Hello all,

We sell pool equipment to owners of private pools. Many of them already have a good filter pump and don't want a mains lead in the water or anything to charge. For them we want a tracked pool cleaning robot that hangs on the suction hose of the pool's own pump. It should steer itself and send the dirt to the pool's filter. We plan 20,000 a year.

The hose ends in a cuff for a 38 mm (1.5 inch) spigot and needs 40 mm to grip. Expect 8.5 m³/h at a pressure drop of 0.12 bar. When the pump's basket fills, the flow falls to 6.5 m³/h, and the robot must still turn.

It should clean an 8 by 4 m floor in two hours, with slopes to 30 degrees and water to 3 m deep. Leaves and hard debris up to 15 mm should go through. If something jams, the owner must clear it at the poolside without tools.

For the carton and the shelf, keep it within 410 mm long, 400 mm wide and 300 mm high, connection included, and under 5 kg dry. Dropped in, it must sink and land on its tracks. It lives in chlorinated or salt water and dries in the sun. Any electrics must be sealed to IP68.

People are rough with these. Allow for 150 N upward where it is lifted, 100 N sideways at the hose connection, a 100 N knock of the front against a wall, and 300 N upward on any one wheel in a hard landing.

The works cost, assembled, should stay under 95 euros. We have our own moulding shop, toolroom and assembly line, and regular suppliers for castings, sheet metal, machined parts, extrusions, rubber, springs, foam and electronics.

Regards,
Product management, pool care

# The design

**What the water can give**

Everything has to run on 8.5 m³/h at 0.12 bar, which is 2.36 l/s × 12 kPa = 28 W. A 26 mm throat makes a jet of 4.4 m/s, and ½ × 2.36 kg/s × 4.4² is 23 W. I assume a turbine that lets debris through keeps a quarter of it: just under 6 W, or 0.11 N m at 500 rpm.

I could turn all of this into electricity and drive each track with a motor. A small generator and a small motor at 60 % each leave 2 W, and the gears take 30 % of that. Slipping tracks need about 12 N at 0.19 m/s, or 2.2 W, so this loses. The turbine drives the tracks through gears, and a small generator takes only what the steering and one LED need.

The rotor is a cross-flow wheel, 90 mm across, with five curved blades and an open middle. At their roots the blades stand 2 × 26 × sin 36° − 3 = 27.5 mm apart, wider than the throat. The outlet's narrowest bore is 31 mm, so what passes the throat also leaves. An axial impeller would need a hub in the middle of this passage.

The ratio is 46/18 × 28/18 × 76/16 = 18.9. The rear wheels turn at 26.5 rpm, and 36 track pitches of 11.7 mm a turn give 0.19 m/s. The generator takes 0.02 N m. With 70 % through the gears, (0.11 − 0.02) × 18.9 × 0.7 = 1.2 N m, or 18 N at the 67 mm pitch radius, less what the brush takes. I estimate that the tracks slip at 12 to 17 N, so against a wall they should slip before the turbine stalls.

**Turning beside a wall**

Stopping one track would swing the robot about it, on the full 324 mm between the tracks. Running one backward turns it on the spot, so I reverse the left one. Gear 4 drives both axles; two idlers give the reverse. The left axle tilts 2.3 degrees in a ball bush, so that its gear moves 7 mm from one mesh to the other.

A solenoid that pulls the axle over directly would draw watts, and the generator gives 0.4 W. Instead a 0.3 W pilot valve lets the outlet's suction onto a diaphragm. On 56.5 mm effective diameter, 12 kPa give 30 N against a spring of 8 to 10 N. I estimate 15 N at the rod to leave the mesh with the turbine stalled, and 20 N remain. Without current the spring holds the mesh for ahead. Two supercapacitors (1.1 F in series) carry the valve through a stall: 1.1 F × 1.35 V / 65 mA is over 20 s.

The stalled turbine gives 0.22 N m, which is 0.9 N m on one axle. A 6 mm hexagon in 316 sees 900/40.6 = 22 MPa. The cost aim decides its form: it is sawn from bar and chamfered, where a round shaft would need turning and keyways. The final pinion's teeth carry 75 N at about 27 MPa. The same pinion serves both axles and the brush drive, which saves tools.

**Brush and tracks**

The right front wheel never reverses, so it drives the brush through gears in the arm, at 105 rpm and sweeping toward the inlet. If the brush jams, the whole stall torque arrives there, about 1 N m. The 18-tooth arm pinion is the weakest at about 46 MPa, which acetal bears for a short time; a jam can last the whole run, so its creep must be worked out.

The tracks are endless TPU mouldings, 1 % short and stretched on, so they need no tensioner. Each wheel turns on an 18 mm hollow post. A 300 N landing acts 15 mm from the post's root: 4,560/389 = 12 MPa. At the chassis wall the moment is 12.6 N m. Three bosses joined by webs into a triangular tube carry it at about 5 MPa, and a web behind ties the wall to a tower.

**Electrics behind a closed wall**

A shaft seal would cost friction of the same order as the generator's own torque, and sand would wear it. Eight magnets on a wet gear therefore pull eight on a dry disc through a polycarbonate wall. The coupling slips at 0.1 N m. The board shares this housing, under a lid with an O-ring squeezed 22 % and ten screws.

The generator's three phase leads stay inside. Two leads with a loop go to an M8 socket in the lid, where the valve's 4 mm lead plugs in. Two silicone tubes run from outlet to valve and from valve to diaphragm. A light pipe ends on a mast under the lens, so the cover lifts off free of wires.

**Materials**

At 20,000 a year, moulds pay for nearly every piece. Cover, bumper, handle and discs are ASA for the sun, coloured in the material, which saves paint. The chassis and turbine casing are ABS, the gears acetal, and the gear housing and hub plates glass-filled PP for stiffness. Skirt and diaphragm are compression moulded EPDM. The gasket and swivel washers are die cut, and the brush core is a sawn PP extrusion. Bought parts include the screws, pins, magnets, bearings, valve, socket and wound stator. The turbine's bearings have acetal races and run in the pool water.

**Sinking upright**

Two foam floats sit high, each about 180 cm³ and 1.8 N of displacement. Three stainless bars of 0.2 kg sit on bosses 8 mm above the floor. I estimate 6.7 N of weight under water. The brush core and arms flood through holes, so that their air can't lift the nose.

**Building and clearing it**

Turbine and gears form one module, the actuator a second and the dry housing a third; each is built on the bench and screwed to the chassis. Hood, skirt and nozzle follow from below, then brush and arms, hub plates, axles, wheels, tracks and discs. The cover comes down as one group with lens, bumper and handle, and four screws hold it from below. Spigot and nut come last. The nut is left-handed: the robot always turns the same way, and the hose's drag tightens it.

The nozzle is the bottom of the turbine casing and hangs on two thumb screws. Taken out, it leaves a well 34 × 49 mm at its mouth, through which fingers reach the rotor.

**Against the brief**

- Size: met, about 365 × 362 × 266 mm.
- Mass: met on the estimate, 4.3 kg.
- Hose: met, 38 mm spigot with 44 mm free.
- Flow and pressure drop: to be tested. The jet alone uses 10 of the 12 kPa. In the 33 mm spigot, 2.76 m/s take another 3.8 kPa. Unless the jet's speed carries through the rotor, that misses, and throat and blade gaps must grow.
- Floor in two hours: to be tested. A 230 mm brush at 0.19 m/s passes over 32 m² in under 13 minutes, which leaves about nine passes for a random path. When the controller turns it isn't shown yet, and must be settled first.
- Turning at 6.5 m³/h: to be tested with slipping tracks, missed with the turbine stalled. Suction falls to 7 kPa and the diaphragm to 17.6 N; 7.6 N remain, against an estimated 6 N with slipping tracks. With the turbine stalled it takes 15 × (6.5/8.5)² = 8.8 N, so the diaphragm must grow. Below 6.2 m³/h the load of slipping tracks holds the gear in its mesh, and it only runs straight.
- Slopes: to be tested for grip, and at the fold at their foot. The climb itself takes 6.7 × sin 30° = 3.4 N, which the turbine gives. On the weight alone the tracks need a friction of tan 30° = 0.58; how much the suction's hold adds has to be measured.
- Debris: to be tested. The intake passes nearly 17 mm. With the brush's axis 32.8 mm up, a body 48 mm across would leave only about 9 mm under it, and anything harder and larger would have to lift the nose. The body is therefore 28 mm across and carries nine rows of 1.5 mm fins. Two fins fold over each other, which leaves 32.8 − 14 − 2 × 1.5 = 15.8 mm; how well these long fins fold and sweep has to be tested.
- Clearing without tools: met at the turbine and the swivel; missed in the gears and the brush's bearings, which need a screwdriver. Missed too behind the wheels' discs, whose six catches need a pin through 4.2 mm holes and must get a hand release. Cover and brush ends must open by hand, with thumb screws or catches, which add cost and on the cover must bear the 150 N lift. The cover's screws sit 143 mm up in the towers, where no fingers reach, and the brush's arms also carry the front wheels, so a new fastening has to be worked out for both. The gear lid is shut in behind the magnet gear, so stones must stay out. At the steering gear the lid is closed, and a 28 mm disc on the axle's sleeve covers the housing's slot, which would otherwise stand open by nearly 7 mm. Up to 2 mm remain behind the disc; whether sand still jams the gears is to be tested.
- Depth and IP68: to be tested; every dry housing gets a leak test.
- Sinking and landing on its tracks: to be tested. Under a closed cover the air would stay until the owner tipped the robot, and 0.7 l of it carries the 6.7 N. Three 6 mm vents at the tops of the cover's hollows let it out. Surface tension holds back 4 × 0.072/0.006 = 48 Pa, or 5 mm of water; I estimate that such a layer in the three hollows is under 0.05 l, or 0.5 N, so it sinks. Drop tests must settle the vents' size and show how it lands.
- Lifting, 150 N: the leaning handle's screws hold, with up to 220 N on each, or 2 MPa on the thread's cylinder. The cover's plinths are to be tested.
- Hose pull, 100 N: the neck holds; 62 mm above its ring the pull makes 6.2 N m, or 2.6 MPa. The cover's collar, which takes up to 135 N, is to be tested.
- Knock, 100 N: to be tested. At a plain wall the brush and the arms' noses touch first, and the arms pass it to the wheel mounts. At the bumper one strut carries it, with 4.7 MPa at its thin end.
- Landing on one wheel: the mount holds by calculation. At the track's outer edge the post sees 27.7 × 300/389 = 21 MPa, and its root is drawn sharp; it needs a radius, and the notch worked out. The chassis wall behind is to be tested.
- Chlorine, salt and sun: to be tested. The return spring is wound from 316 wire; in 304 it would be the first metal I expect to pit. Free chlorine attacks acetal, so the life of gears and turbine in dosed water must be shown, or their plastic changed.
- Cost: not costed. Moulded gears, sawn axles, shared pinions and unpainted shells serve it. A costed parts list must show the 95 euros before release.

Two more risks remain. The turbine's efficiency is assumed, and the steering gears change mesh while they run, so their tooth edges need an endurance test.

The model that follows doesn't yet contain the cover, brush ends and wheel discs that open by hand, the larger diaphragm or the radius at the wheel posts' roots. All must be in it before we release it.

design.py (build123d, millimetres) builds the pieces and their assembly, and ends with product, the parts list, where each made piece names the folder of its shop programs. Its other words: bodies: what moves as one, the first standing still; joins: how the copies of a body hold; joints: a tree, each at 0 in the pose drawn; stops: copies that meet at the end of a range; loops: pins that close a linkage; couples: gears, screws, belts and cables; rolls: how it runs on the floor; springs: their two ends; cables: drawn only; order: each copy with the way it comes from, and how far; show: about six seconds of the product at work; comes_out: pulls right out; along: threaded on before the wire is fixed; bends: pressed aside as the other moves; yearly: how many are made in a year; spec: the ratings, loads, sizes and flows of such a product; lead: screwed in along its way; drives: what moves each axis. Part 1 of 4:

FILE: design.py
import functools
import math

from build123d import *


# A pool cleaner on the suction hose. It drives toward -y; "left" is -x and "right" is +x, as one faces it.
# Pieces that lie across it are built about their own axis z, which is the distance from the centre plane; a pair (y, z) places them.


def polar(radius, angle, centre=(0, 0)):
    return centre[0] + radius * math.cos(math.radians(angle)), centre[1] + radius * math.sin(math.radians(angle))


def heading(a, b):
    return math.degrees(math.atan2(b[1] - a[1], b[0] - a[0]))


def meet(a, from_a, b, from_b, hand):
    """The point at those distances from a and b, to the left (1) or right (-1) of the line between them."""
    span = math.dist(a, b)
    return polar(from_a, heading(a, b) + hand * math.degrees(math.acos((from_a**2 + span**2 - from_b**2) / (2 * from_a * span))), a)


def apart(a, b, module):
    return module * (a + b) / 2


# ---- Mouldings and screws
WALL, DRAFT, LOW_DRAFT = 2.5, 1, 0.6
BIG, MID, SMALL, TINY = 4.8, 3.5, 2.9, 2.2  # thread-forming screws, A4
PILOT, PC_PILOT, CLEAR = 0.82, 0.87, 0.4  # pilot hole as a share of the screw, and the same in polycarbonate; play of its through hole
BOSS = {BIG: 9.5, MID: 8, SMALL: 7, TINY: 5.5}
PRESS, PLAY, SLIP = 0.08, 0.2, 0.1
FILLED_PRESS, SLEEVE_STRETCH = 0.04, 0.5  # glass-filled plastic stretches less, and the soft sleeve 2 %
RACE_PRESS = 0.02  # on the turning ring of an acetal ball bearing, which gives most of its fit on to the balls

# ---- Tracks and wheels
TRACK_PITCH, TRACK_LUGS, TRACK_X, TRACK_W, TRACK_BAND = 11.7, 63, 149.5, 25, 3.5
TREAD_H, TREAD_FOOT, TREAD_TIP, TREAD_LEAN = 5.5, 7.5, 2, 1.2
LUG_H, LUG_FOOT, LUG_TIP = 4, 7.6, 5.6  # the discs overlap the lugs by 3 mm and more
TRACK_STRETCH = 7  # the loop is moulded 1 % shorter than its way round the wheels, and pulls with 20 N
FRONT_RIBS, REAR_RIBS, RIB_W, RIB_H = 31, 36, 2.6, 4.3
FRONT_R, REAR_R = (ribs * TRACK_PITCH / (2 * math.pi) for ribs in (FRONT_RIBS, REAR_RIBS))
RUN = (TRACK_LUGS - (FRONT_RIBS + REAR_RIBS) / 2) * TRACK_PITCH / 2
WHEELBASE = RUN - (REAR_R - FRONT_R) ** 2 / RUN
FRONT_AXLE, REAR_AXLE = (0, FRONT_R + TRACK_BAND / 2 + TREAD_H), (WHEELBASE, REAR_R + TRACK_BAND / 2 + TREAD_H)
WHEEL_X, WHEEL_END, WHEEL_SKIRT_X, WHEEL_WEB_X, DRUM_WALL = 147.2, 175.7, 132, 155.2, 2.8
RING_M, FRONT_RING, REAR_RING, PINION_Z = 1.5, 64, 76, 16
RING_SINK = 0.25  # the rear pinions stand so much deeper in mesh, which the bushes' play and the axle's tilt take back
POST_D, POST_BORE, POST_SHOULDER, POST_X, POST_END, POST_PILOT = 18, 13.6, 27, 146.8, 171.3, 14
BUSH_D, BUSH_FLANGE, HUB_D, WASHER = 22, 1.5, 27.5, (5.3, 25, 1.5)
DISC_X, FRONT_DISC_D, REAR_DISC_D, DISC_T = 181, 110, 130, 5
DISC_HOLES = [(0.32, 7.5, 0), (0.59, 6.5, 0)]  # rings of six: share of the radius, diameter, angle
DISC_WINDOWS, DISC_KEY = (0.81, 4.2, 30), 11
DISC_SKIRT_X, CATCH_X, HOOK_W, HOOK_BARB = 170, 172, 3, 0.65

# ---- Chassis
TUB_X, TUB_WALL, FLOOR_Z, TUB_TOP, TUB_FRONT = 120, 2.7, 22, 135, -31
TUB_NOSE_LEAN = 1.5
TUB_REAR, TUB_LEAN, TUB_CORNER = (246, 223), 8, 8  # its bowed tail at the floor: y in the middle and at the sides
TAIL_RAMP = (224, 52)  # the floor rises from this y at this angle, so that the tail clears the ground at 55 degrees of pitch
FLOOR_TOP = FLOOR_Z + TUB_WALL
PLATE_X, PLATE_SCREW_R, PLATE_SCREWS = 143.8, 25, (60, 180, 300)  # where arms and hub plates are screwed on
MOUNT_WEB, COLLAR_H, COLLAR_WALL, TOWER_WEB = 2.4, 6, 2, 3.3  # webs join these bosses to a three-sided tube, over which a collar goes
TOWERS, TOWER_TOP, TOWER_BORES = [(s * 100, y) for s in (-1, 1) for y in (8, 178)], 168, (19, 13.5, 9.8, 9)
DRAINS, DRAIN = [(x, 205) for x in (-85, -65, 64)] + [(x, 36) for x in (-90, -70, -50, -30, 30)], (6, 22)
FLOAT_W, FLOAT_END = 31, 15
WEIGHT, WEIGHTS, WEIGHT_HOLES, WEIGHT_HOLE_D, PAD_H = (55, 40, 12), [(-27, -7), (32, -7), (64, 207)], 34, 4, 8  # they put its weight 12 mm plumb under its buoyancy, and leave 6.7 N under water
CHAMBER_L, CHAMBER_W, CHAMBER_RIM_Z, CHAMBER_BOSS_Z, CHAMBER_SCREWS = 224, 76, 15, 33, (-100, -52, 52, 100)
SKIRT_T, SKIRT_GRIP, SKIRT_SQUEEZE = 1.5, 6, 0.34
SKIRT_FEET, SKIRT_FLAPS, SKIRT_SLIT = (9, 4, 2.5), (11, 3), 1.5  # over the floor in front, at the ends and behind; flaps in front and at each end

# ---- Turbine. The blades' gaps are 27.5 mm, the throat has 26 and the outlet 31
TURBINE = (112, 100)
ROTOR_R, ROTOR_HALF, BLADES, BLADE_T, BLADE = 45, 21, 5, 3, [(26, 0), (35, 7), (43, 25)]  # a blade: radius and angle of root, middle and tip
CASE_R, CASE_HALF, CASE_WALL, CASE_SCREW_R, CASE_SINK, CASE_SCREWS = 47, 22, 3.2, 56, 6, (10, 105, 150, 185, 275, 318)
GASKET, GASKET_T, GASKET_GAP = (94.8, 101.8), 2, 1.6
ROTOR_BEARING = (12, 21, 5)  # 6801; its inner ring is lightly pressed on the rotor, and its outer ring slips into its seat
INLET_Y, THROAT_D, MOUTH_D = 81, 26, 30
HATCH_R, HATCH_L, HATCH_TOP, HATCH_LAP = 17, 15, 59, 4.5  # the nozzle comes out downward, and opens 34 x 49 mm under the rotor
HATCH_Y, THUMB_X, THUMB_SCREW, THUMB_HEAD, INSERT = INLET_Y + HATCH_L / 2, 29, (4, 10), (16, 3.5), (4, 5.6, 8)  # two knurled screws M4 hold it
MAST_Z, MAST_D, MAST_RIB = (160, 172.5), 7.5, 4  # a mast on the casing holds the light pipe's end under the lens
CASE_LEGS, LEG_H = (44, 152), 14
TAP_Z, BARB_D, BARB_BORE, BARB_L = 174, 5, 3, 10  # for 4 mm silicone tube

# ---- Swivel
SPIGOT_Y, SPIGOT_D, SPIGOT_BORE, SPIGOT_TOP = 138, 38, 33, 266  # takes the cuff of a 38 mm (1.5 inch) pool hose
NECK_D, NECK_PITCH, NECK_Z, NECK_THREAD_Z = 50, 2, 204, 212  # a moulded thread 50 x 2, left-handed: the robot turns clockwise, so that the hose's drag tightens the nut
THREAD_DEEP, THREAD_FOOT, THREAD_TIP, THREAD_PLAY = 0.9, 1.8, 0.5, 0.2
NUT_Z, NUT_TOP, NUT_D, NUT_RIBS, NUT_RIB = 206, 221.5, 53.4, 28, 3
FLANGE_D, SWIVEL_WASHER, SWIVEL_WASHER_T, SWIVEL_SEAT_Z = 45, (38.8, 45), 1, 214.2
NECK_TOP, NECK_RING_Z = NUT_TOP - WALL, 202.7

# ---- Gear module. 46/18 x 28/18 x 76/16 = 18.9 to 1: 500 rpm of the turbine give 26 rpm of the rear wheels, 0.2 m/s
# Gear 4 drives gears 5 and 8. Lifted, gear 8 passes through a free gap and meets gear 7, which gears 5 and 6 turn the other way.
# Both lie at such an angle to the lift that the teeth's own force draws gear 8 into mesh: by 0.2 of that force ahead, and 0.1 astern.
FAST_M, SLOW_M, SMALL_Z, LARGE_Z, MIDDLE_Z, AXLE_Z, IDLER_Z, BACKLASH = 1, 1.25, 18, 46, 36, 28, 20, 0.2
HEX, HEX_GRIP, AXLE_CHAMFER, JOURNAL_D, PIN_D = 6, 7, 0.5, 12, 4
FIXED_AT, STEER_AT, REVERSE_AT, GEAR3_AT, SHIFT = 115, 62, 115, 200, 7
FIRST_STEP, MIDDLE_STEP, IDLER_STEP, RING_STEP = apart(SMALL_Z, LARGE_Z, FAST_M), apart(MIDDLE_Z, AXLE_Z, SLOW_M), apart(IDLER_Z, AXLE_Z, SLOW_M), apart(REAR_RING, -PINION_Z, RING_M) + RING_SINK
FIXED, STEER = polar(RING_STEP, FIXED_AT, REAR_AXLE), polar(RING_STEP, STEER_AT, REAR_AXLE)  # gears 5 and 8
GEAR4, GEAR7 = meet(FIXED, MIDDLE_STEP, STEER, MIDDLE_STEP, -1), polar(IDLER_STEP, REVERSE_AT, (STEER[0], STEER[1] + SHIFT))  # ahead and astern
GEAR6 = meet(FIXED, IDLER_STEP, GEAR7, apart(IDLER_Z, IDLER_Z, SLOW_M), 1)
GEAR2 = meet(TURBINE, FIRST_STEP, GEAR4, apart(SMALL_Z, MIDDLE_Z, SLOW_M), -1)
GEAR3 = polar(FIRST_STEP, GEAR3_AT, GEAR2)
BOX_X, BOX_END, SLOW_X, FAST_X, FACE_W, END_PLAY, AXLE_HUB = 27, 49.5, 32.5, 41, 7, 0.3, 4.5
BOX_ROOM = [(GEAR3, 17), (GEAR4, 26.5), ((STEER[0], STEER[1] + SHIFT / 2), 24.5), (GEAR7, 16), (GEAR6, 16), (TURBINE, 17)]
BOX_SCREWS = [(0, 274), (1, 300), (2, 10), (3, 70), (5, 140)]  # on which of these circles, at which angle
BOX_MOUNTS, BOX_LEGS = [CASE_SCREWS[k] for k in (1, 2, 5)], (134, 166)
GEAR_PIN_L, GEAR_PIN_X = 22, 28.4
THRUST_BEARING, COUPLING_PIN, COUPLING_PIN_END = (4, 13, 5), (3, 4, 18), 55.4  # 624, good for 39 N along its axis: it takes the magnets' 8 N to a hollow pin, and that to a screw
MAGNET, MAGNETS, MAGNET_R, MAGNET_DISC_R, MAGNET_DISC_T, WET_DISC_X = (8, 4), 8, 14.5, 20, 5, 58  # poles alternate; the coupling slips at 0.1 N m, and the generator takes 0.02
STAKE_STUD, STAKE_HEAD = 2.4, (5, 0.45)
BALL_X, BALL_D, BALL_W, BALL_SEAT_D, BALL_SPLIT, TRUNNION = 141.3, 19, 10, 24.5, 142.8, (2.4, 23.5)
AXLE_BUSH_D = 17
SLOT_GUARD = (28, 1.5)  # a disc on the steering axle's sleeve; it covers the housing's slot at both ends of the shift
PINION_X, PINION_HUB_X, SOCKET_END = 147.6, 134.5, 151.5
STUB_L = 26

# ---- Steering actuator. It hangs over the axle. Its spring holds gear 8 down, in the mesh for ahead, at any flow; suction lifts it astern.
# 12 kPa on 56.5 mm give 30 N against the spring's 8 to 10. With the tracks slipping, 6 N at the rod take gear 8 out of the mesh for ahead and 5 N out of the other;
ACTUATOR_X, CUP_R, CUP_RIM, CUP_Z, CUP_FLOOR_Z, CUP_SCREW_R = -14, 32, 36.5, 144, 130, 40
CUP_LEGS, CUP_FOOT_Z, CUP_POST_BORES = [(s * 20, 16) for s in (-1, 1)], 117, (15, 9.8)  # it stands on two hollow posts behind the axle
DIAPHRAGM_T, FOLD_T, DIAPHRAGM_GAP, PISTON_R, PISTON_T, PISTON_COLLAR = 1.5, 0.9, 1.2, 24.5, 2, 7
ROD_D, ROD_PILOT, ROD_EYE_D, ROD_EYE_W, GUIDE_TOP, CUP_ROOF_Z, CUP_BARB_Z = 8.5, 15.5, 17.5, 5, 138, 164, 157
LEVER = BALL_X + SLOW_X + FACE_W / 2
FLEX = math.degrees(SHIFT / LEVER)
STROKE = SHIFT * (BALL_X + ACTUATOR_X) / LEVER
PISTON_Z = CUP_Z - STROKE / 2 - PISTON_T
SPRING_D, SPRING_WIRE, SPRING_COILS, SPRING_FREE = 20, 1.2, 6, 37
VALVE_AT, VALVE, VALVE_HOLES, VALVE_PORTS = (-68, 150), (20, 38, 20), 48, 10

DRY_X, DRY_Y, DRY_Z, DRY_TOP, DRY_WALL, DRY_CORNER, DRY_FLANGE = (59.6, 104.6), (32.2, 142.8), 35, 100, 3, 8, (4.2, 4)
DRY_CENTRE = (sum(DRY_X) / 2, sum(DRY_Y) / 2)
DRY_SIZE = (DRY_X[1] - DRY_X[0], DRY_Y[1] - DRY_Y[0])
DRY_LEGS, DRY_PILOT_Z, DRY_RIB, LID_RIB = [(82, 42), (72, 133), (92, 133)], 36.8, (2.6, 4), (2.4, 10)  # the longest screw ends 1 mm short of its pilot's floor, and a full wall lies over that
DRY_SCREWS, DRY_BOSS_D = [(x, y) for x in (57, 107.2) for y in (30, 145)] + [(x, y) for x in (55, 109.2) for y in (58, 87, 116)], 5.8
CORD, GROOVE_W, GROOVE_H, GROOVE_LIP = 2.5, 3.1, 1.95, 1.3
LED_AT, FIBRE_D, LIGHT_ROD_D = (72, 70), 3, 4.2
SOCKET_AT, SOCKET_THREAD, SOCKET_SEAL, SOCKET_GAP = (74.5, 50), (10, 0.75), (10, 13, 1.5), 1.2  # an M8 panel socket, for the valve's plug
PLUG_THREAD, PLUG_REACH, PLUG_L, SOCKET_FLANGE, SOCKET_TAIL = (8, 1), 6.5, 32, 3, 12
BOARD_X, BOARD_Y, BOARD_Z, BOARD_T, BOARD_R, BOARD_POST_D, BOARD_HOLE_D = (63.5, 100.5), (38, 120), 42.5, 1.6, 4, 8, 2.7
PHASE_PLUG, VALVE_PLUG, PLUG_Z = (89.5, 66), (82, 52), 50
BOARD_SCREWS = [(x, y) for x in (68, 96) for y in (43, 115)]
DRY_DISC_X, GEN_X, GEN_END, GEN_FOOT_X, GEN_FEET, GEN_FOOT_Z = 63.2, 69.5, 93, 84, 26, (50, 57)
STATOR_D, STATOR_BORE, STATOR_X, STATOR_L, GEN_ROTOR_D, COILS = 36, 17, 76, 13, 16, 6  # air gap 0.5; at 500 rpm 13 V behind 98 ohms: 0.4 W at 5 V
GEN_BEARING, GEN_SHAFT_L, KNURL_L, GEN_SCREW_R, GEN_SCREWS, LEAD_NOTCH = (4, 9, 4), 34, 5, 24, (50, 230), 4  # 684

# ---- Brush and its arms
BRUSH_R, BRUSH_L, BRUSH_TABS, BRUSH_ROWS, FIN_ROOT_R, FIN_T, FIN_SLIT = 33.5, 234, 8, 9, 14, (1.5, 1), 1.6  # 15.8 mm stay free under the body and two folded fins
CORE_D, CORE_WALL, CORE_KEY, CAP_DEEP, BRUSH_PRESS = 24, 2, (4, 2.5), 12, 0.7  # the fins reach so far under the tracks: more than the arms' play, so that each row bends on the floor
ARM_M, ARM_FIRST_Z, ARM_Z, ARM_GEAR_X = 1, 18, 21, 126.5
ARM_STEPS = [apart(FRONT_RING, -PINION_Z, RING_M), apart(ARM_FIRST_Z, ARM_Z, ARM_M), apart(ARM_Z, ARM_Z, ARM_M)]
ARM_PINION, ARM_IDLER, ARM_L = (sum(ARM_STEPS[:k]) for k in (1, 2, 3))
ARM_ANGLE = 180 + math.degrees(math.asin((FRONT_AXLE[1] - BRUSH_R + BRUSH_PRESS) / ARM_L))
BRUSH = polar(ARM_L, ARM_ANGLE, FRONT_AXLE)
ARM_SEAM_X, ARM_ROOT_R, ARM_NOSE_R, ARM_WAIST, ARM_NECK_R, ARM_EDGE, ARM_PEGS = 129.5, 43, 21, 32, 6, 5, (15.1, 55)
NOSE_PROUD = 1  # the round nose of each arm's cover stands out from its base
BRUSH_BUSH_D, BRUSH_BUSH_FLANGE = 16, (19, 1.2)
VENT_D, CAP_VENT_D, CAP_VENTS, CAP_VENT_R, ARM_VENT_R = 6, 4, 2, 9, 33.5  # through these holes the brush's core and the arms flood, so that no air lifts the nose

# ---- Cover and bumper: character lines of the right half, station by station from the bumper's foot over the top to the tail
SKIN = [  # centre line (y, z); valley, ridge and shoulder (x, y, z); edge of the flank (y, z)
    ((-74, 60), (26, -77, 60), (51, -82, 60), (105, -83, 60), (-75, 60)),
    ((-72, 85), (26, -75, 85), (51, -81, 85), (105, -81, 85), (-73, 84)),
    ((-69, 109), (26, -72, 109), (52, -77, 110), (106, -76, 110), (-67, 107)),
    ((-59, 128), (28, -62, 130), (56, -66, 133), (108, -63, 133), (-54, 128)),
    ((-45, 141), (31, -46, 146), (62, -49, 153), (111, -45, 150), (-34, 145)),
    ((-24, 155), (37, -24, 162), (72, -24, 171), (116, -20, 166), (-8, 159)),
    ((8, 170), (46, 9, 177), (86, 10, 189), (122, 14, 182), (20, 171)),
    ((52, 184), (56, 53, 191), (99, 54, 203), (128, 54, 195), (54, 181)),
    ((98, 190), (66, 98, 197), (110, 98, 210), (133, 98, 200), (95, 187)),
    ((145, 190), (70, 143, 196), (119, 140, 210), (137, 138, 198), (135, 187)),
    ((195, 184), (70, 190, 187), (123, 180, 199), (139, 176, 189), (172, 182)),
    ((235, 168), (70, 227, 171), (124, 212, 180), (139, 206, 175), (201, 172)),
    ((257, 146), (70, 250, 149), (124, 233, 158), (139, 226, 157), (220, 156)),
    ((264, 112), (70, 257, 115), (124, 241, 122), (139, 234, 124), (227, 126)),
    ((267, 60), (70, 260, 60), (124, 244, 60), (139, 237, 60), (230, 60)),
]
SKIN_WALL, RIDGE_BLEND, EDGE_BLEND = 2.8, 4, 6
FLANK_TOP_X, FLANK_FOOT_X, FLANK_FOOT_Y = 154, 158, (-20, 180)
HUMP = [  # the raised V: y, half width, height of its crown and of its edge
    (-21, 4, 152, 151), (-14, 6, 163.5, 163), (-7, 12, 169, 168), (5, 21, 176, 174), (22, 33, 185, 181), (42, 44, 195, 188.5), (62, 54, 205, 195.5),
    (82, 62, 212, 199), (104, 71, 214, 202), (128, 79, 213, 203), (152, 82, 209, 201), (178, 80, 199, 193), (205, 74, 172, 168)]
HUMP_FLANK, HUMP_BLEND = (24, 16), 2  # out and down from its edge
SEAM = [(0, -69, 108), (23, -71, 111), (42, -72, 117), (61, -70, 125), (81, -65, 133), (103, -57, 140), (127, -47, 144), (152, -33, 144), (190, -12, 144)]
SEAM_GAP, ARCH_GAP = 0.3, 3
BUMPER_FOOT = [(0, 69), (26, 71), (56, 75), (85, 78), (118, 81), (151, 82), (190, 83)]  # x and z of its lower edge
BUMPER_CORNER = (149, 9)  # its lower corners are rounded from this x, with this radius
BUMPER_TABS, TAB_Z, TAB_W = [(s * x, y) for s in (-1, 1) for x, y in ((85, -47), (132, -34))], 124, 20
STRUTS, STRUT_Z, STRUT = (-105, -55, 0, 55, 105), 89, (12, 2)
TAIL_Z = 126
COVER_VENTS = [(0, 77), (-114.5, 118), (114.5, 118)]  # at the tops of the cover's three hollows, to let out the air
BOWL_Y, BOWL_Z, BOWL_R, BOWL_FLARE, COLLAR_R = 142, 201, 45, 0.7, (32, 27.5)
RECESS, RECESS_DEEP, RECESS_CORNER, RECESS_BLEND = (25, 84, (47, 93)), 1.4, 3.5, 1.8  # y of its tip and of its rear edge; a rear corner
LENS_FAN, BEZEL_FAN, BEZEL_HIGH, BEZEL_BLEND = (28, 20, 36), (19, 39, 38), 1.2, 2.5  # a fan: y of its tip, radius, half angle
LENS_Z, LENS_SCREWS, LENS_ROD_Y = 177, [(-18, 42), (18, 42)], 40.5
CHEVRONS, CHEVRON_W, CHEVRON_HIGH = [(-35, 51, -31), (-46, 42, -44)], 3.4, 1.1  # y of the tip; x and y of the ends
HANDLE_AT, HANDLE_LEAN, HANDLE_TOP, HANDLE_R, HANDLE_H, HANDLE_W = (202, 189), 43, 38.5, 178, 18, 24  # it leans back from its feet
HANDLE_WALL, HANDLE_STEP, HANDLE_SCREW_X, HANDLE_BOSS_D = 2.4, 1, 85, 7
HANDLE_SPIGOT, HANDLE_HOLE_D, HANDLE_WASHER = (6.6, 2.2), 7.1, (4.3, 16, 1.2)
FOOT_X, FOOT_L, FOOT_W, FOOT_DRAFT, FOOT_DEEP = 91, 42, 26, 20, 30


# ==== Features that many pieces share


class Turned(BasePartObject):
    """A body of revolution about z through the points (radius, z)."""

    def __init__(self, *points, mode=Mode.ADD):
        super().__init__(Solid.revolve(Face(Wire.make_polygon([(r, 0, z) for r, z in points])), 360, Axis.Z), mode=mode)


class Boss(Turned):
    """A round boss, d across at root, that narrows by its draft toward tip; lead: a chamfer there."""

    def __init__(self, d, root, tip, draft=DRAFT, lead=0, mode=Mode.ADD):
        r, way = d / 2 - abs(tip - root) * math.tan(math.radians(draft)), math.copysign(lead, tip - root)
        super().__init__((0, root), (d / 2, root), *([(r, tip - way), (r - lead, tip)] if lead else [(r, tip)]), (0, tip), mode=mode)


class Bore(Turned):
    """A cored hole, d across at mouth, that narrows by its draft toward floor; lead: a chamfer at the mouth."""

    def __init__(self, d, mouth, floor, draft=0, lead=0, mode=Mode.SUBTRACT):
        r, way = d / 2 - abs(floor - mouth) * math.tan(math.radians(draft)), math.copysign(lead, floor - mouth)
        super().__init__((0, mouth), *([(d / 2 + lead, mouth), (d / 2, mouth + way)] if lead else [(d / 2, mouth)]), (r, floor), (0, floor), mode=mode)


class Pilot(Bore):
    """The hole in which a screw forms its thread."""

    def __init__(self, screw, mouth, floor, share=PILOT, mode=Mode.SUBTRACT):
        super().__init__(share * screw, mouth, floor, LOW_DRAFT, 0.4, mode)


class Ring(Turned):
    def __init__(self, inner, outer, z0, z1, mode=Mode.ADD):
        super().__init__((inner / 2, z0), (outer / 2, z0), (outer / 2, z1), (inner / 2, z1), mode=mode)


class Raised(BasePartObject):
    """A sketch extruded from the height root to tip, narrowing by its draft."""

    def __init__(self, sketch, root, tip, draft=0, mode=Mode.ADD):
        way, solids = Vector(0, 0, tip - root), []
        for face in sketch.faces():
            face = face.moved(Location((0, 0, root)))
            face = face if face.normal_at().dot(way) > 0 else -face
            solids.append(Solid.extrude_taper(face, way, draft) if draft else Solid.extrude(face, way))
        super().__init__(Compound(solids), mode=mode)


def outline(*points):
    return Face(Wire.make_polygon(points))


def hexagon(flats):
    return outline(*(polar(flats / math.sqrt(3), 60 * k) for k in range(6)))


def bar(a, b, width):
    """A straight rib from a to b."""
    way = heading(a, b)
    return outline(*(polar(width / 2, way + turn, end) for end, turn in ((a, 90), (a, -90), (b, -90), (b, 90))))


def wrapped(circles, grow=0):
    """The outline of a band drawn round circles (centre, radius), taken anticlockwise."""
    circles, edges = [(c, r + grow) for c, r in circles], []
    after = circles[1:] + circles[:1]
    ways = [heading(a, b) - math.degrees(math.acos((p - q) / math.dist(a, b))) for (a, p), (b, q) in zip(circles, after)]
    for k, ((a, p), (b, q)) in enumerate(zip(circles, after)):
        edges += [Edge.make_three_point_arc(*(polar(p, ways[k - 1] + (ways[k] - ways[k - 1]) % 360 * t, a) for t in (0, 0.5, 1))), Edge.make_line(polar(p, ways[k], a), polar(q, ways[k], b))]
    return Face(Wire(edges))


def teeth(count, module, ring=False):
    """An involute wheel with a tooth on +x; ring: the room inside a ring gear, with a gap on +x."""
    pitch, edges = count * module / 2, []
    base, tip, root = pitch * math.cos(math.radians(20)), pitch + module * (1.35 if ring else 1), pitch - module * (0.8 if ring else 1.25)
    roll = lambda r: math.tan(a := math.acos(min(base / r, 1))) - a
    half = lambda r: math.degrees((math.pi * module / 2 + BACKLASH * (2 if ring else -0.5)) / (2 * pitch) + roll(pitch) - roll(r))
    low = base if base > root + 0.1 else root
    for k in range(count):
        at = lambda r, side, turn=0: polar(r, 360 * (k + turn) / count + side * half(r))
        edges += [Edge.make_three_point_arc(*(at(r, side) for r in (low, (low + tip) / 2, tip))) for side in (-1, 1)]
        edges += [Edge.make_line(at(tip, -1), at(tip, 1)), Edge.make_line(at(root, 1), at(root, -1, 1))]
        edges += [Edge.make_line(at(root, side), at(low, side)) for side in (-1, 1) if low > root]
    return Face(Wire(edges))


def upright(x=0, y=0, z=0):
    """In a piece that lies across the robot, its axis at the height z over the floor: the place of a feature that stands upright, with heights from the floor."""
    return Location(Plane((y, -z, x), x_dir=(0, 0, 1), z_dir=(0, 1, 0)))


def box(x, y, z):
    return Solid.make_box(x[1] - x[0], y[1] - y[0], z[1] - z[0], Plane((x[0], y[0], z[0])))


# ==== Cover, bumper, handle and lens


def mirrored(p):
    return Vector(-p.X, p.Y, p.Z)


def station(k):
    """The points of one station from the centre line outward: both ends of each blend, and the flank's foot last."""
    centre, valley, ridge, shoulder, edge = SKIN[k]
    centre, valley, ridge, shoulder, edge = Vector(0, *centre), Vector(valley), Vector(ridge), Vector(shoulder), Vector(FLANK_TOP_X, *edge)
    foot = Vector(FLANK_FOOT_X, FLANK_FOOT_Y[0] + (FLANK_FOOT_Y[1] - FLANK_FOOT_Y[0]) * k / (len(SKIN) - 1), SKIN[0][0][1])
    back = lambda corner, toward, by: corner + (toward - corner).normalized() * by
    return [centre, valley, back(ridge, valley, RIDGE_BLEND), ridge, back(ridge, shoulder, RIDGE_BLEND), shoulder, back(edge, shoulder, EDGE_BLEND), edge, back(edge, foot, EDGE_BLEND), foot]


@functools.cache
def skin(wall=0):
    """The lofted body that cover and bumper are cut from; with wall, the room inside them."""
    grid, sections = [station(k) for k in range(len(SKIN))], []
    for k, row in enumerate(grid):
        before, after, points = grid[max(k - 1, 0)], grid[min(k + 1, len(grid) - 1)], []
        ways = [Vector(1, 0, 0), row[2] - row[0], row[3] - row[2], None, row[4] - row[3], row[6] - row[4], row[7] - row[6], None, row[8] - row[7], row[9] - row[8]]
        normals = [way and way.cross(after[i] - before[i]).normalized() for i, way in enumerate(ways)]
        for i, p in enumerate(row):
            n = normals[i] or (normals[i - 1] + normals[i + 1]) / (1 + normals[i - 1].dot(normals[i + 1]))
            on_base = k in (0, len(grid) - 1) or i == len(row) - 1
            points.append(p - Vector(n.X, n.Y, 0 if on_base else n.Z) * wall)
        centre, valley, r0, ridge, r1, shoulder, e0, edge, e1, foot = points
        rise = (ridge - r0).normalized() * (r0 - valley).length
        middle = Edge.make_spline([mirrored(r0), mirrored(valley), centre, valley, r0], [-mirrored(rise), rise], parameters=[0, 1, 2, 3, 4], scale=False)
        side = lambda m: [Edge.make_bezier(m(r0), m(ridge), m(r1)), Edge.make_spline([m(r1), m(shoulder), m(e0)], parameters=[0, 1, 2]), Edge.make_bezier(m(e0), m(edge), m(e1)), Edge.make_line(m(e1), m(foot))]
        sections.append(Wire([middle, *side(Vector), Edge.make_line(foot, mirrored(foot)), *side(mirrored)[::-1]]))
    return Solid.make_loft(sections)


@functools.cache
def hump(wall=0):
    """The raised V that stands in the valley; with wall, the room under it."""
    sections = []
    for k, (y, half, crown, edge) in enumerate(HUMP):
        a, b = HUMP[max(k - 1, 0)], HUMP[min(k + 1, len(HUMP) - 1)]
        sink = wall * math.hypot(1, (b[2] - a[2]) / (b[0] - a[0]))
        top, rim = Vector(0, y, crown - sink), Vector(half - wall / 3, y, edge - sink)
        foot = rim + Vector(HUMP_FLANK[0], 0, -HUMP_FLANK[1])
        inner, outer = (rim + (toward - rim).normalized() * HUMP_BLEND for toward in (Vector(rim.X / 2, y, top.Z), foot))
        side = lambda m: [Edge.make_bezier(m(inner), m(rim), m(outer)), Edge.make_line(m(outer), m(foot))]
        sections.append(Wire([Edge.make_spline([mirrored(inner), top, inner], parameters=[0, 1, 2]), *side(Vector), Edge.make_line(foot, mirrored(foot)), *side(mirrored)[::-1]]))
    return Solid.make_loft(sections)


def swept_past(points, way, side):
    """All that lies on one side of a symmetric curve, seen along way (which lies in the centre plane)."""
    view = Plane((0, 0, 0), x_dir=(1, 0, 0), z_dir=way)
    flat = [Vector(q.X, q.Y) for q in (view.to_local_coords(Vector(p)) for p in points)]
    flat = [mirrored(p) for p in flat[:0:-1]] + flat
    far = [Vector(p.X, p.Y + side * 600) for p in (flat[-1], flat[0])]
    face = Face(Wire([Edge.make_spline(flat), *Wire.make_polygon([flat[-1], *far, flat[0]], close=False).edges()]))
    return Solid.extrude(view.offset(-500) * face, view.z_dir * 1000)


def before_seam(gap=0):
    return swept_past([(x, y, z - gap) for x, y, z in SEAM], (0, -1, 1), -1)


def behind_seam(gap=0):
    return swept_past([(x, y, z - gap) for x, y, z in SEAM], (0, -1, 1), 1)


def under_bumper():
    """All below the bumper's foot and its two rounded corners."""
    (x, r), front, way = BUMPER_CORNER, SKIN[0][2][1], Vector(0, -1, -0.02)
    z = BUMPER_FOOT[-2][1] - 0.2
    with BuildPart() as below_foot:
        add(swept_past([(x, front, z) for x, z in BUMPER_FOOT], way, -1))
        with BuildSketch(Plane((0, front, z), x_dir=(1, 0, 0), z_dir=way)):
            Rectangle(2 * (x + 3 * r), 2 * r)
            with Locations((0, 2 * r)):
                RectangleRounded(2 * (x + r), 4 * r, r, mode=Mode.SUBTRACT)
            Rectangle(2 * x, 3 * r, mode=Mode.SUBTRACT)
        extrude(amount=-front, both=True)
    return below_foot.part


def wheel_arch():
    """The room that the tracks need under the cover's flanks, and all below its tail."""
    with BuildPart() as arch:
        with BuildSketch(Plane.YZ):
            add(wrapped([(FRONT_AXLE, FRONT_AXLE[1]), (REAR_AXLE, REAR_AXLE[1])], ARCH_GAP))
            add(outline((0, -50), (400, -50), (400, TAIL_Z), (0, TAIL_Z)))
        extrude(amount=FLANK_FOOT_X + 60, both=True)
    return arch.part


def fan(tip_y, radius, half, grow=0):
    with BuildSketch(mode=Mode.PRIVATE) as shape:
        with BuildLine():
            arc = CenterArc((0, tip_y), radius, 90 - half, 2 * half)
            Polyline(arc @ 1, (0, tip_y), arc @ 0)
        make_face()
        fillet(shape.vertices(), radius / 9 + 0.5)
        if grow:
            offset(amount=grow)
    return shape.sketch


def bowl(wall=0):
    """The dish round the nut, with its collar; with wall, the same on the inside."""
    floor, top, rise = BOWL_Z - wall, NUT_Z - 0.5 - wall, 30
    with BuildPart() as dish:
        with Locations((0, BOWL_Y)):
            Turned((0, floor), (BOWL_R + wall / 2, floor), (BOWL_R + wall / 2 + rise * BOWL_FLARE, floor + rise), (0, floor + rise))
        with Locations((0, SPIGOT_Y)):
            Turned((0, floor), (COLLAR_R[0] - wall / 3, floor), (COLLAR_R[1] - wall / 3, top), (0, top), mode=Mode.SUBTRACT)
    return dish.part


HANDLE = Location((0, *HANDLE_AT), (-HANDLE_LEAN, 0, 0))


def feet(wall=0):
    """The two plinths of the handle, whose tops lean with it."""
    lean, flare = math.cos(math.radians(HANDLE_LEAN)), 2 * FOOT_DEEP * math.tan(math.radians(FOOT_DRAFT))
    with BuildPart() as plinths:
        for side in (-1, 1):
            with BuildSketch(HANDLE * Pos(side * FOOT_X, wall / 2, -wall)):
                RectangleRounded(FOOT_L - 1.5 * wall, FOOT_W - 2 * wall, FOOT_W / 2 - wall - 3)
            with BuildSketch(Pos(side * FOOT_X, HANDLE_AT[0], HANDLE_AT[1] - FOOT_DEEP)):
                RectangleRounded(FOOT_L + flare - 2.1 * wall, FOOT_W * lean + flare - 2.1 * wall, (FOOT_W * lean + flare) / 2 - wall - 3)
            loft(ruled=True)
    return plinths.part


@functools.cache
def cover_outside():
    top, (tip, rear, (x, y)) = NUT_TOP + 10, RECESS
    with BuildPart() as body:
        add(skin())
        add(hump())
        add(bowl(), mode=Mode.SUBTRACT)
        add(feet())
        with BuildPart(mode=Mode.SUBTRACT) as recess:  # the sunk triangle behind the lens
            with BuildSketch(mode=Mode.PRIVATE) as triangle:
                with BuildLine():
                    Polyline((x, y), (0, tip), (-x, y))
                    ThreePointArc((-x, y), (0, rear), (x, y))
                make_face()
                fillet(triangle.vertices(), RECESS_CORNER)
            Raised(triangle.sketch, HUMP[4][3] + 3, top)
            add(Pos(0, 0, -RECESS_DEEP) * hump(), mode=Mode.SUBTRACT)
            fillet(recess.faces().filter_by(GeomType.BSPLINE).edges(), RECESS_BLEND)
        with BuildPart() as bezel:
            Raised(fan(*BEZEL_FAN), HUMP[2][2], top)
            add(Pos(0, 0, BEZEL_HIGH) * hump(), mode=Mode.INTERSECT)
            fillet(bezel.faces().filter_by(GeomType.BSPLINE).sort_by(Axis.Z)[-1].edges(), BEZEL_BLEND)
        with BuildPart() as chevrons:
            for tip, x, y in CHEVRONS:
                with BuildSketch(mode=Mode.PRIVATE) as stripe:
                    half = CHEVRON_W / 2
                    add(outline((0, tip - half), (x, y - half), (x, y + half), (0, tip + half), (-x, y + half), (-x, y - half)))
                    fillet(stripe.vertices().filter_by(lambda v: abs(v.X) < 1), 10)
                    fillet(stripe.vertices().filter_by(lambda v: abs(v.X) > x - 1), half - 0.3)
                Raised(stripe.sketch, TAB_Z, top)
            add(Pos(0, -CHEVRON_HIGH * 0.7, CHEVRON_HIGH * 0.8) * skin(), mode=Mode.INTERSECT)
            fillet(chevrons.faces().filter_by(GeomType.BSPLINE).edges(), 0.6)
    return body.part


@functools.cache
def cover_room():
    """The hollow under the cover, which its bosses stand in"""
    top = NUT_TOP
    with BuildPart() as room:
        add(skin(SKIN_WALL))
        add(hump(SKIN_WALL))
        add(bowl(SKIN_WALL), mode=Mode.SUBTRACT)
        add(feet(SKIN_WALL))
        add(before_seam())
        with BuildPart(mode=Mode.SUBTRACT):
            for places, seat, screw in ((TOWERS, TOWER_TOP, MID), (BUMPER_TABS, TAB_Z + WALL, MID), (LENS_SCREWS, LENS_Z, SMALL)):
                with Locations(*places):
                    Boss(BOSS[screw] - 0.8, seat, top, -LOW_DRAFT)
                    if places is TOWERS:  # ribs that keep the floats down
                        Raised(bar((-FLOAT_W / 2 + 3, 0), (FLOAT_W / 2 - 3, 0), 2.4), top, seat, 0.5)
                    Pilot(screw, seat, top)
    return room.part


def cover_openings():
    """They narrow upward, as the core forms them."""
    with BuildPart() as holes:
        with Locations((0, SPIGOT_Y)):
            Boss(NECK_D + 0.8, BOWL_Z - 2, NUT_Z + 1, LOW_DRAFT)
        Raised(fan(*LENS_FAN, 0.35), LENS_Z + 1, BOWL_Z + 5, LOW_DRAFT)
        for side in (-1, 1):  # holes for the handle's spigots
            x, y, z = (HANDLE * Pos(side * HANDLE_SCREW_X, 0, -HANDLE_SPIGOT[1] / 2)).position
            with Locations((x, y)):
                Boss(HANDLE_HOLE_D + 0.15, z - 7, z + 7, LOW_DRAFT)
        with Locations(*COVER_VENTS):
            Boss(VENT_D, BOWL_Z, NUT_TOP, LOW_DRAFT)
    return holes.part


def make_cover():
    with BuildPart() as cover:
        add(cover_outside())
        add(wheel_arch(), mode=Mode.SUBTRACT)
        add(cover_room(), mode=Mode.SUBTRACT)
        add(cover_openings(), mode=Mode.SUBTRACT)
    return cover.part


@functools.cache
def bumper_room():
    """The hollow behind the bumper, with four slotted tabs that slide under the cover's screws"""
    front = SKIN[0][3][1]
    with BuildPart() as room:
        add(skin(SKIN_WALL))
        add(behind_seam(SEAM_GAP))
        for x, y in BUMPER_TABS:
            end, lean = y + 5, math.tan(math.radians(LOW_DRAFT))
            with BuildPart(mode=Mode.SUBTRACT):
                for at in (front, end):
                    with BuildSketch(Plane((x, at, TAB_Z + WALL / 2), x_dir=(1, 0, 0), z_dir=(0, 1, 0))):
                        Rectangle(TAB_W + 2 * lean * (y - at), WALL + 2 * lean * (y - at))
                loft(ruled=True)
                Raised(wrapped([((x, y), (MID + CLEAR) / 2), ((x, end + 2), (MID + CLEAR) / 2 + 0.15)]), TAB_Z - 1, TAB_Z + WALL + 1, mode=Mode.SUBTRACT)
    return room.part


def bumper_struts():
    """Cross-shaped struts stand on the chassis' front wall, and take a knock off the tabs"""
    with BuildPart() as struts:
        with BuildSketch(mode=Mode.PRIVATE) as cross:
            Rectangle(*STRUT)
            Rectangle(*STRUT, rotation=90)
        with Locations(*[Location(Plane((x, 0, STRUT_Z), x_dir=(1, 0, 0), z_dir=(0, 1, 0))) for x in STRUTS]):
            Raised(cross.sketch, SKIN[0][3][1], TUB_FRONT, 0.55)
        add(skin(SKIN_WALL / 2), mode=Mode.INTERSECT)
        add(tub(), mode=Mode.SUBTRACT)
    return struts.part


def make_bumper():
    with BuildPart() as bumper:
        add(skin())
        add(wheel_arch(), mode=Mode.SUBTRACT)
        add(under_bumper(), mode=Mode.SUBTRACT)
        add(bumper_room(), mode=Mode.SUBTRACT)
        add(bumper_struts())
    return bumper.part


HANDLE_AXIS = Axis((0, 0, HANDLE_TOP - HANDLE_R), (0, 1, 0))
HANDLE_SEAM = Plane((0, 0, HANDLE_TOP - HANDLE_H / 2), x_dir=(0, 1, 0), z_dir=(1, 0, 0))
HANDLE_SCREWS = [(side * HANDLE_SCREW_X, 0) for side in (-1, 1)]


def arched(section, floor):
    """A section of the handle, swung about the arch's centre and cut off below floor."""
    with BuildPart() as arch:
        revolve(section.rotate(HANDLE_AXIS, -45), HANDLE_AXIS, 90)
        split(bisect_by=Plane.XY.offset(floor))
    return arch.part


def oval(wall=0):
    with BuildSketch(HANDLE_SEAM, mode=Mode.PRIVATE) as section:
        Ellipse(HANDLE_W / 2 - wall, HANDLE_H / 2 - wall)
    return section.sketch


def under_seam(play=0):
    """The lower shell's share of the section. The seam is stepped, so that the shells locate each other."""
    half, step = HANDLE_W / 2 - HANDLE_WALL / 2 - play, HANDLE_STEP - play
    return HANDLE_SEAM * outline((-HANDLE_W, -HANDLE_H), (HANDLE_W, -HANDLE_H), (HANDLE_W, 0), (half, 0), (half - 0.1, -step), (0.1 - half, -step), (-half, 0), (-HANDLE_W, 0))


def handle_top_room():
    half = HANDLE_W / 2 - HANDLE_WALL
    with BuildPart() as room:
        add(arched(oval(HANDLE_WALL) + HANDLE_SEAM * bar((-half, -HANDLE_STEP), (half, -HANDLE_STEP), 2 * HANDLE_STEP), -1))
        with BuildPart(mode=Mode.SUBTRACT):  # screw bosses that stand on the lower shell's floor
            with Locations(*HANDLE_SCREWS):
                Boss(HANDLE_BOSS_D, HANDLE_WALL, HANDLE_TOP, -DRAFT)
                Pilot(MID, HANDLE_WALL, HANDLE_TOP)
    return room.part


def make_handle_top():
    with BuildPart() as shell:
        add(arched(oval() - under_seam(0.1), 0))
        with Locations(*HANDLE_SCREWS):
            Boss(HANDLE_BOSS_D, HANDLE_WALL, HANDLE_H / 2, -DRAFT)
        add(handle_top_room(), mode=Mode.SUBTRACT)
    return shell.part


def make_handle_bottom():
    with BuildPart() as shell:
        add(arched(oval() & under_seam(), 0))
        add(arched(oval(HANDLE_WALL), HANDLE_WALL), mode=Mode.SUBTRACT)
        with Locations(*HANDLE_SCREWS):
            Boss(HANDLE_SPIGOT[0], 0, -HANDLE_SPIGOT[1], DRAFT, 0.4)  # it locates the foot, and takes the sideways pull off the screw
            Bore(MID + CLEAR, -HANDLE_SPIGOT[1], HANDLE_WALL + 1)
    return shell.part


def make_lens():
    top, base = BOWL_Z + 5, LENS_Z - 2
    with BuildPart() as lens:
        Raised(fan(*LENS_FAN, 0.2), LENS_Z, top, LOW_DRAFT)
        with BuildPart(mode=Mode.SUBTRACT):
            add(box((-30, 30), (LENS_FAN[0] - 5, LENS_FAN[0] + 25), (LENS_Z + 6, top + 1)))
            add(Pos(0, 0, BEZEL_HIGH + 0.8) * hump(), mode=Mode.SUBTRACT)
        with BuildSketch(mode=Mode.PRIVATE) as flange:
            add(fan(*LENS_FAN, 1.5))
            add(wrapped([(place, BOSS[SMALL] / 2) for place in LENS_SCREWS]))
            with Locations(*LENS_SCREWS):
                Circle((SMALL + CLEAR) / 2, mode=Mode.SUBTRACT)
        Raised(flange.sketch, base, LENS_Z)
        with BuildPart(mode=Mode.SUBTRACT):  # hollow, round a rod that looks down at the light pipe's end
            Raised(fan(*LENS_FAN, -1.5), base, top, LOW_DRAFT)
            with BuildPart(mode=Mode.SUBTRACT):
                add(box((-30, 30), (LENS_FAN[0] - 5, LENS_FAN[0] + 25), (LENS_Z + 6, top + 1)))
                add(Pos(0, 0, -0.4) * hump(), mode=Mode.SUBTRACT)
            with Locations((0, LENS_ROD_Y)):
                Boss(LIGHT_ROD_D, base, top, -LOW_DRAFT, mode=Mode.SUBTRACT)
    return lens.part


# ==== Swivel


def thread(root, way, start, turns):
    """A moulded left-hand thread that stands out (1) or in (-1) from the radius root. It starts at the back, at the height start."""
    sunk, tip = root - way * 0.3, root + way * THREAD_DEEP
    section = [(sunk, -THREAD_FOOT), (tip, -THREAD_TIP), (tip, THREAD_TIP), (sunk, THREAD_FOOT)]
    half_turn = Solid.sweep(Face(Wire.make_polygon([(r, 0, w / 2) for r, w in section])), Edge.make_helix(NECK_PITCH, NECK_PITCH / 2, root, lefthand=True), is_frenet=True)
    return [Location((0, 0, start + k * NECK_PITCH / 2), 90 + 180 * k) * half_turn for k in range(2 * turns)]


def make_spigot():
    foot, lean = SWIVEL_SEAT_Z + SWIVEL_WASHER_T, 0.45
    with BuildPart() as spigot:
        Turned((SPIGOT_BORE / 2 + lean, foot), (FLANGE_D / 2, foot), (FLANGE_D / 2, foot + WALL), (SPIGOT_D / 2 + lean / 2, foot + WALL), (SPIGOT_D / 2 - lean / 2, SPIGOT_TOP - 0.6),
               (SPIGOT_D / 2 - lean / 2 - 0.6, SPIGOT_TOP), (SPIGOT_BORE / 2 - 0.05, SPIGOT_TOP))
    return spigot.part


def make_swivel_washer():
    with BuildPart() as washer:
        Ring(*SWIVEL_WASHER, 0, SWIVEL_WASHER_T)
    return washer.part


def make_nut():
    with BuildPart() as nut:
        Turned((0, NUT_Z), (NUT_D / 2, NUT_Z), (NUT_D / 2 - 0.2, NUT_TOP - 2), (NUT_D / 2 - 0.8, NUT_TOP - 0.6), (NUT_D / 2 - 2.2, NUT_TOP), (0, NUT_TOP))
        with PolarLocations(NUT_D / 2 - NUT_RIB / 2 + 0.8, NUT_RIBS):
            Boss(NUT_RIB, NUT_Z, NUT_TOP - 3, DRAFT, 0.6)
        Bore(NECK_D + 2 * THREAD_PLAY + 0.4, NUT_Z, NECK_TOP, DRAFT, 0.3)
        add(thread(NECK_D / 2 + THREAD_PLAY, -1, NECK_THREAD_Z + NECK_PITCH / 2 + 0.09, 2))
        Bore(SPIGOT_D + 1, NUT_TOP, NECK_TOP)
    return nut.part

# ==== Chassis and what lies on and under its floor


def tub(wall=0, top=TUB_TOP):
    """The chassis' body, with a bowed tail and a ramp under it; with wall, the room inside it."""
    with BuildPart() as body:
        for z in (FLOOR_Z + wall, top):
            up = (z - FLOOR_Z) / (TUB_TOP - FLOOR_Z)
            half = TUB_X - (wall + 0.6 - 1.2 * up if wall else 0)
            front, middle, side = TUB_FRONT - TUB_NOSE_LEAN * up + wall, *(y + TUB_LEAN * up - wall for y in TUB_REAR)
            with BuildSketch(Plane.XY.offset(z)) as plan:
                with BuildLine():
                    Polyline((half, side), (half, front), (-half, front), (-half, side))
                    ThreePointArc((-half, side), (0, middle), (half, side))
                make_face()
                fillet(plan.vertices(), TUB_CORNER - wall)
        loft(ruled=True)
        split(bisect_by=Plane((0, TAIL_RAMP[0], FLOOR_Z), z_dir=(0, *polar(1, 90 + TAIL_RAMP[1]))).offset(wall))
    return body.part


def on_wall(side, y, z):
    return Location(Plane((0, y, z), x_dir=(0, 1, 0), z_dir=(side, 0, 0)))


DRIVE = {1: (FIXED, FIXED_AT), -1: (STEER, STEER_AT)}  # each side's axle, and its direction from the rear wheel's centre
MOUNTS = {side: [(FRONT_AXLE, ARM_ANGLE), (REAR_AXLE, DRIVE[side][1])] for side in DRIVE}  # each wheel's centre, and the way its arm or hub plate points
MOUNT_HOLES, MOUNT_BOSS_D = [polar(PLATE_SCREW_R, a) for a in PLATE_SCREWS], BOSS[MID] + 0.2
PLATE_HOLES = {side: [polar(PLATE_SCREW_R, a + way, axle) for axle, way in MOUNTS[side] for a in PLATE_SCREWS] for side in DRIVE}
BOX_LEG_X = BOX_X + WALL / 2
FLOOR_SCREWS = [(0, y) for y in CASE_LEGS] + [(BOX_LEG_X, y) for y in BOX_LEGS] + DRY_LEGS
CUP_POSTS = [(ACTUATOR_X + x, STEER[0] + y) for x, y in CUP_LEGS]
WEIGHT_SCREWS = [(x + s * WEIGHT_HOLES / 2, y) for x, y in WEIGHTS for s in (-1, 1)]
VALVE_SCREWS = [(VALVE_AT[0], VALVE_AT[1] + s * VALVE_HOLES / 2) for s in (-1, 1)]
CHAMBER_HOLES = [(x, HATCH_Y) for x in CHAMBER_SCREWS]
THUMB_HOLES = [(s * THUMB_X, HATCH_Y) for s in (-1, 1)]
PAD_Z = FLOOR_TOP + PAD_H


def ball_seat(opening, way):
    """One side of the seat of a ball bush. It opens toward way, and narrows to a hole that runs on to opening."""
    r, deep = BALL_D / 2 + 0.1, 3.8
    with BuildPart() as seat:
        with BuildSketch(Plane.XZ):
            with BuildLine():
                rim = (math.sqrt(r * r - deep * deep), BALL_X - way * deep)
                RadiusArc((r, BALL_X), rim, way * r)
                Polyline(rim, (rim[0] - 0.25, opening), (0, opening), (0, BALL_X + 2 * way), (r + 0.1, BALL_X + 2 * way), (r, BALL_X))
            make_face()
        revolve(axis=Axis.Z)
    return seat.part


def axle_seat(side):
    """Left, the ball bush of the steering axle sits in it, with its trunnions in two notches; right, the plain bush of the fixed axle."""
    inside, shoulder = TUB_X - 2 * TUB_WALL, BALL_X - BALL_W / 2
    with BuildPart() as seat:
        if side < 0:
            add(ball_seat(inside, 1))
            Raised(bar((-BALL_SEAT_D, 0), (BALL_SEAT_D, 0), TRUNNION[0] + 0.4), BALL_SPLIT, BALL_X - TRUNNION[0] / 2 - 0.2, DRAFT)
        else:
            Boss(AXLE_BUSH_D - PRESS, BALL_X + BALL_W / 2, shoulder, LOW_DRAFT)
            Boss(AXLE_BUSH_D + 0.8, BALL_SPLIT, BALL_SPLIT - 0.5, 45)
            Boss(AXLE_BUSH_D - 1.5, shoulder, inside, LOW_DRAFT)
    return seat.part


def tower(wall=0):
    """The hollow in a tower; with wall, the tower itself."""
    foot, waist, neck, top = (d / 2 + wall for d in TOWER_BORES)
    ledge, end = TUB_TOP - WALL + wall, TOWER_TOP - WALL + wall
    with BuildPart() as post:
        Turned((0, FLOOR_Z + wall), (foot, FLOOR_Z + wall), (waist, ledge), (neck, ledge), (top, end), (0, end))
    return post.part


def cup_post(wall=0):
    """The hollow in one of the actuator's posts; with wall, the post itself."""
    (foot, top), end = (d / 2 + wall for d in CUP_POST_BORES), CUP_FOOT_Z - WALL + wall
    with BuildPart() as post:
        Turned((0, FLOOR_Z + wall), (foot, FLOOR_Z + wall), (top, end), (0, end))
    return post.part


def leg_ring(z):
    """The ring that locates a module's leg."""
    r = BOSS[MID] / 2
    with BuildPart() as ring:
        Turned((r + 0.2, z), (r + 2.2, z), (r + 2, z + 2), (r + 0.7, z + 2))
    return ring.part


def mount_plan(radius):
    """The outline round the three bosses of a wheel's mount."""
    return wrapped([(hole, radius) for hole in MOUNT_HOLES])


def hatch_plan(grow=0):
    """The outline of the well in which the nozzle sits."""
    return wrapped([((0, y), HATCH_R + grow) for y in (INLET_Y, INLET_Y + HATCH_L)])


def hatch_flange(grow=0):
    ear, lap = THUMB_HEAD[0] / 2 + 0.5, HATCH_R + HATCH_LAP
    return wrapped([((0, INLET_Y), lap), (THUMB_HOLES[1], ear), ((0, INLET_Y + HATCH_L), lap), (THUMB_HOLES[0], ear)], grow)


def make_chassis():
    with BuildPart() as chassis:
        add(tub())
        add(tub(TUB_WALL, TUB_TOP + 1), mode=Mode.SUBTRACT)
        for x, y in TOWERS:  # a web ties each tower to the wall behind a wheel's mount, and makes a deep beam of both
            inner, outer = (math.copysign(at, x) for at in (abs(x) + TOWER_BORES[1] / 2, TUB_X - 0.8))
            Raised(bar((inner, y), (outer, y), TOWER_WEB), FLOOR_TOP, TUB_TOP - 5, 0.5)
        with Locations(*TOWERS):  # hollow towers: they carry the floats, and the cover's screws go up through them
            add(tower(WALL))
            add(tower(), mode=Mode.SUBTRACT)
            Bore(MID + CLEAR, TOWER_TOP, TOWER_TOP - WALL)
        with Locations(*CUP_POSTS):
            add([cup_post(WALL), leg_ring(CUP_FOOT_Z)])
            add(cup_post(), mode=Mode.SUBTRACT)
            Bore(MID + CLEAR, CUP_FOOT_Z, CUP_FOOT_Z - WALL)
        with Locations(*FLOOR_SCREWS):
            add(leg_ring(FLOOR_TOP))
            Bore(MID + CLEAR, FLOOR_Z, FLOOR_TOP)
        with Locations(*WEIGHT_SCREWS, *VALVE_SCREWS):
            Boss(BOSS[MID], FLOOR_TOP, PAD_Z)
            Pilot(MID, PAD_Z, FLOOR_Z)
        with Locations(*CHAMBER_HOLES):
            Boss(BOSS[MID], FLOOR_TOP, CHAMBER_BOSS_Z)
            Pilot(MID, FLOOR_Z, CHAMBER_BOSS_Z)
        with Locations(*THUMB_HOLES):  # for the nozzle's inserts
            Boss(2 * INSERT[1], FLOOR_TOP, CHAMBER_BOSS_Z)
            Bore(INSERT[1] - PRESS, FLOOR_Z, CHAMBER_BOSS_Z, lead=0.3)
        Raised(hatch_plan(WALL + 0.3), FLOOR_TOP, FLOOR_Z, mode=Mode.SUBTRACT)
        with BuildSketch(Plane.XY.offset(FLOOR_Z)):
            with Locations(*DRAINS):
                SlotOverall(DRAIN[1], DRAIN[0], rotation=90)
        extrude(amount=TUB_WALL, mode=Mode.SUBTRACT)
        for side, (axle, _) in DRIVE.items():  # mounts for the arms and hub plates, and the seat of each axle's bush
            for holes in (PLATE_HOLES[side][:3], PLATE_HOLES[side][3:]):
                with Locations(on_wall(side, 0, 0)):
                    for a, b in zip(holes, holes[1:] + holes[:1]):
                        Raised(bar((a[0], side * a[1]), (b[0], side * b[1]), MOUNT_WEB), TUB_X, PLATE_X, LOW_DRAFT)
            with Locations(*[on_wall(side, *place) for place in PLATE_HOLES[side]]):
                Boss(MOUNT_BOSS_D, TUB_X, PLATE_X, LOW_DRAFT)
                Pilot(MID, PLATE_X, TUB_X)
            with Locations(on_wall(side, *axle)):
                Boss(BALL_SEAT_D if side < 0 else AXLE_BUSH_D + 2 * WALL, TUB_X, BALL_SPLIT - 0.1, LOW_DRAFT)
                add(axle_seat(side), mode=Mode.SUBTRACT)
    return chassis.part


CHAMBER_ROOF = FLOOR_Z - SKIRT_T + SKIRT_SQUEEZE


def chamber_plan(grow=0):
    with BuildSketch(mode=Mode.PRIVATE) as plan:
        with Locations((0, HATCH_Y)):
            RectangleRounded(CHAMBER_L + 2 * grow, CHAMBER_W + 2 * grow, max(4 + grow, 1.5))
    return plan.sketch


def make_suction_chamber():
    """A shallow hood under the floor, open downward and to the front."""
    under, front = CHAMBER_ROOF - WALL, HATCH_Y - CHAMBER_W / 2
    with BuildPart() as hood:
        Raised(chamber_plan(), CHAMBER_ROOF, CHAMBER_RIM_Z, DRAFT)
        Raised(chamber_plan(-WALL), CHAMBER_RIM_Z, under, DRAFT, mode=Mode.SUBTRACT)
        with BuildSketch(Plane.YZ):  # the rim runs out toward the front, so that it rides over what it meets
            add(outline((front - 1, under), (front + 2 * WALL, under), (front + 5 * WALL, CHAMBER_RIM_Z), (front - 1, CHAMBER_RIM_Z)))
        extrude(amount=CHAMBER_L, both=True, mode=Mode.SUBTRACT)
        with Locations(*CHAMBER_HOLES):  # these pads stop the squeeze of the skirt
            Boss(BOSS[MID] + 1, CHAMBER_ROOF, FLOOR_Z)
            Bore(MID + CLEAR, FLOOR_Z, under)
        Raised(hatch_flange(WALL), CHAMBER_ROOF, FLOOR_Z)
        Raised(hatch_flange(0.5), FLOOR_Z, under, -DRAFT, mode=Mode.SUBTRACT)
    return hood.part


def make_skirt():
    """A curtain round the hood. In front and at the ends it is slit into flaps, which are shorter than their roots are high, and so fold either way:
    leaves and what else is under 17 mm pass the front ones, and all of it folds over a drain's cover."""
    top, clamped, root = FLOOR_Z + SKIRT_SQUEEZE / 2, CHAMBER_ROOF - SKIRT_SQUEEZE / 2, CHAMBER_ROOF - WALL
    (front, rear), (nose, ends, tail), span = (HATCH_Y + s * (CHAMBER_W / 2 - 4) for s in (-1, 1)), SKIRT_FEET, CHAMBER_L - 8
    with BuildPart() as skirt:
        Raised(chamber_plan(0.1 + SKIRT_T), top, tail)
        Raised(chamber_plan(0.1), tail, clamped, mode=Mode.SUBTRACT)
        Raised(chamber_plan(-SKIRT_GRIP + 1), clamped, top, mode=Mode.SUBTRACT)
        for end, foot in ((front, nose), (rear, ends)):
            add(box((-CHAMBER_L, CHAMBER_L), (0, end), (0, foot)), mode=Mode.SUBTRACT)
        with BuildSketch():
            with Locations((0, HATCH_Y - CHAMBER_W / 2)):
                with GridLocations(span / SKIRT_FLAPS[0], 0, SKIRT_FLAPS[0] + 1, 1):
                    Rectangle(SKIRT_SLIT, 4 * SKIRT_T)
            with Locations((0, HATCH_Y)):
                with GridLocations(CHAMBER_L, (rear - front) / SKIRT_FLAPS[1], 2, SKIRT_FLAPS[1] + 1):
                    Rectangle(4 * SKIRT_T, SKIRT_SLIT)
        extrude(amount=root, mode=Mode.SUBTRACT)
    return skirt.part


def across_rotor(radius):
    """A cylinder about the turbine's axis."""
    return Solid.make_cylinder(radius, 4 * CASE_HALF, Plane((-2 * CASE_HALF, *TURBINE), z_dir=(1, 0, 0)))


SADDLE_R = CASE_R + 0.5


def nozzle_bore():
    mouth, top = FLOOR_Z - WALL, HATCH_TOP - PLAY
    with BuildPart() as bore:
        with Locations((0, INLET_Y)):
            Turned((0, mouth), (MOUTH_D / 2, mouth), (THROAT_D / 2 + 0.8, FLOOR_TOP), (THROAT_D / 2, top), (0, top))
        add(across_rotor(SADDLE_R), mode=Mode.SUBTRACT)
    return bore.part
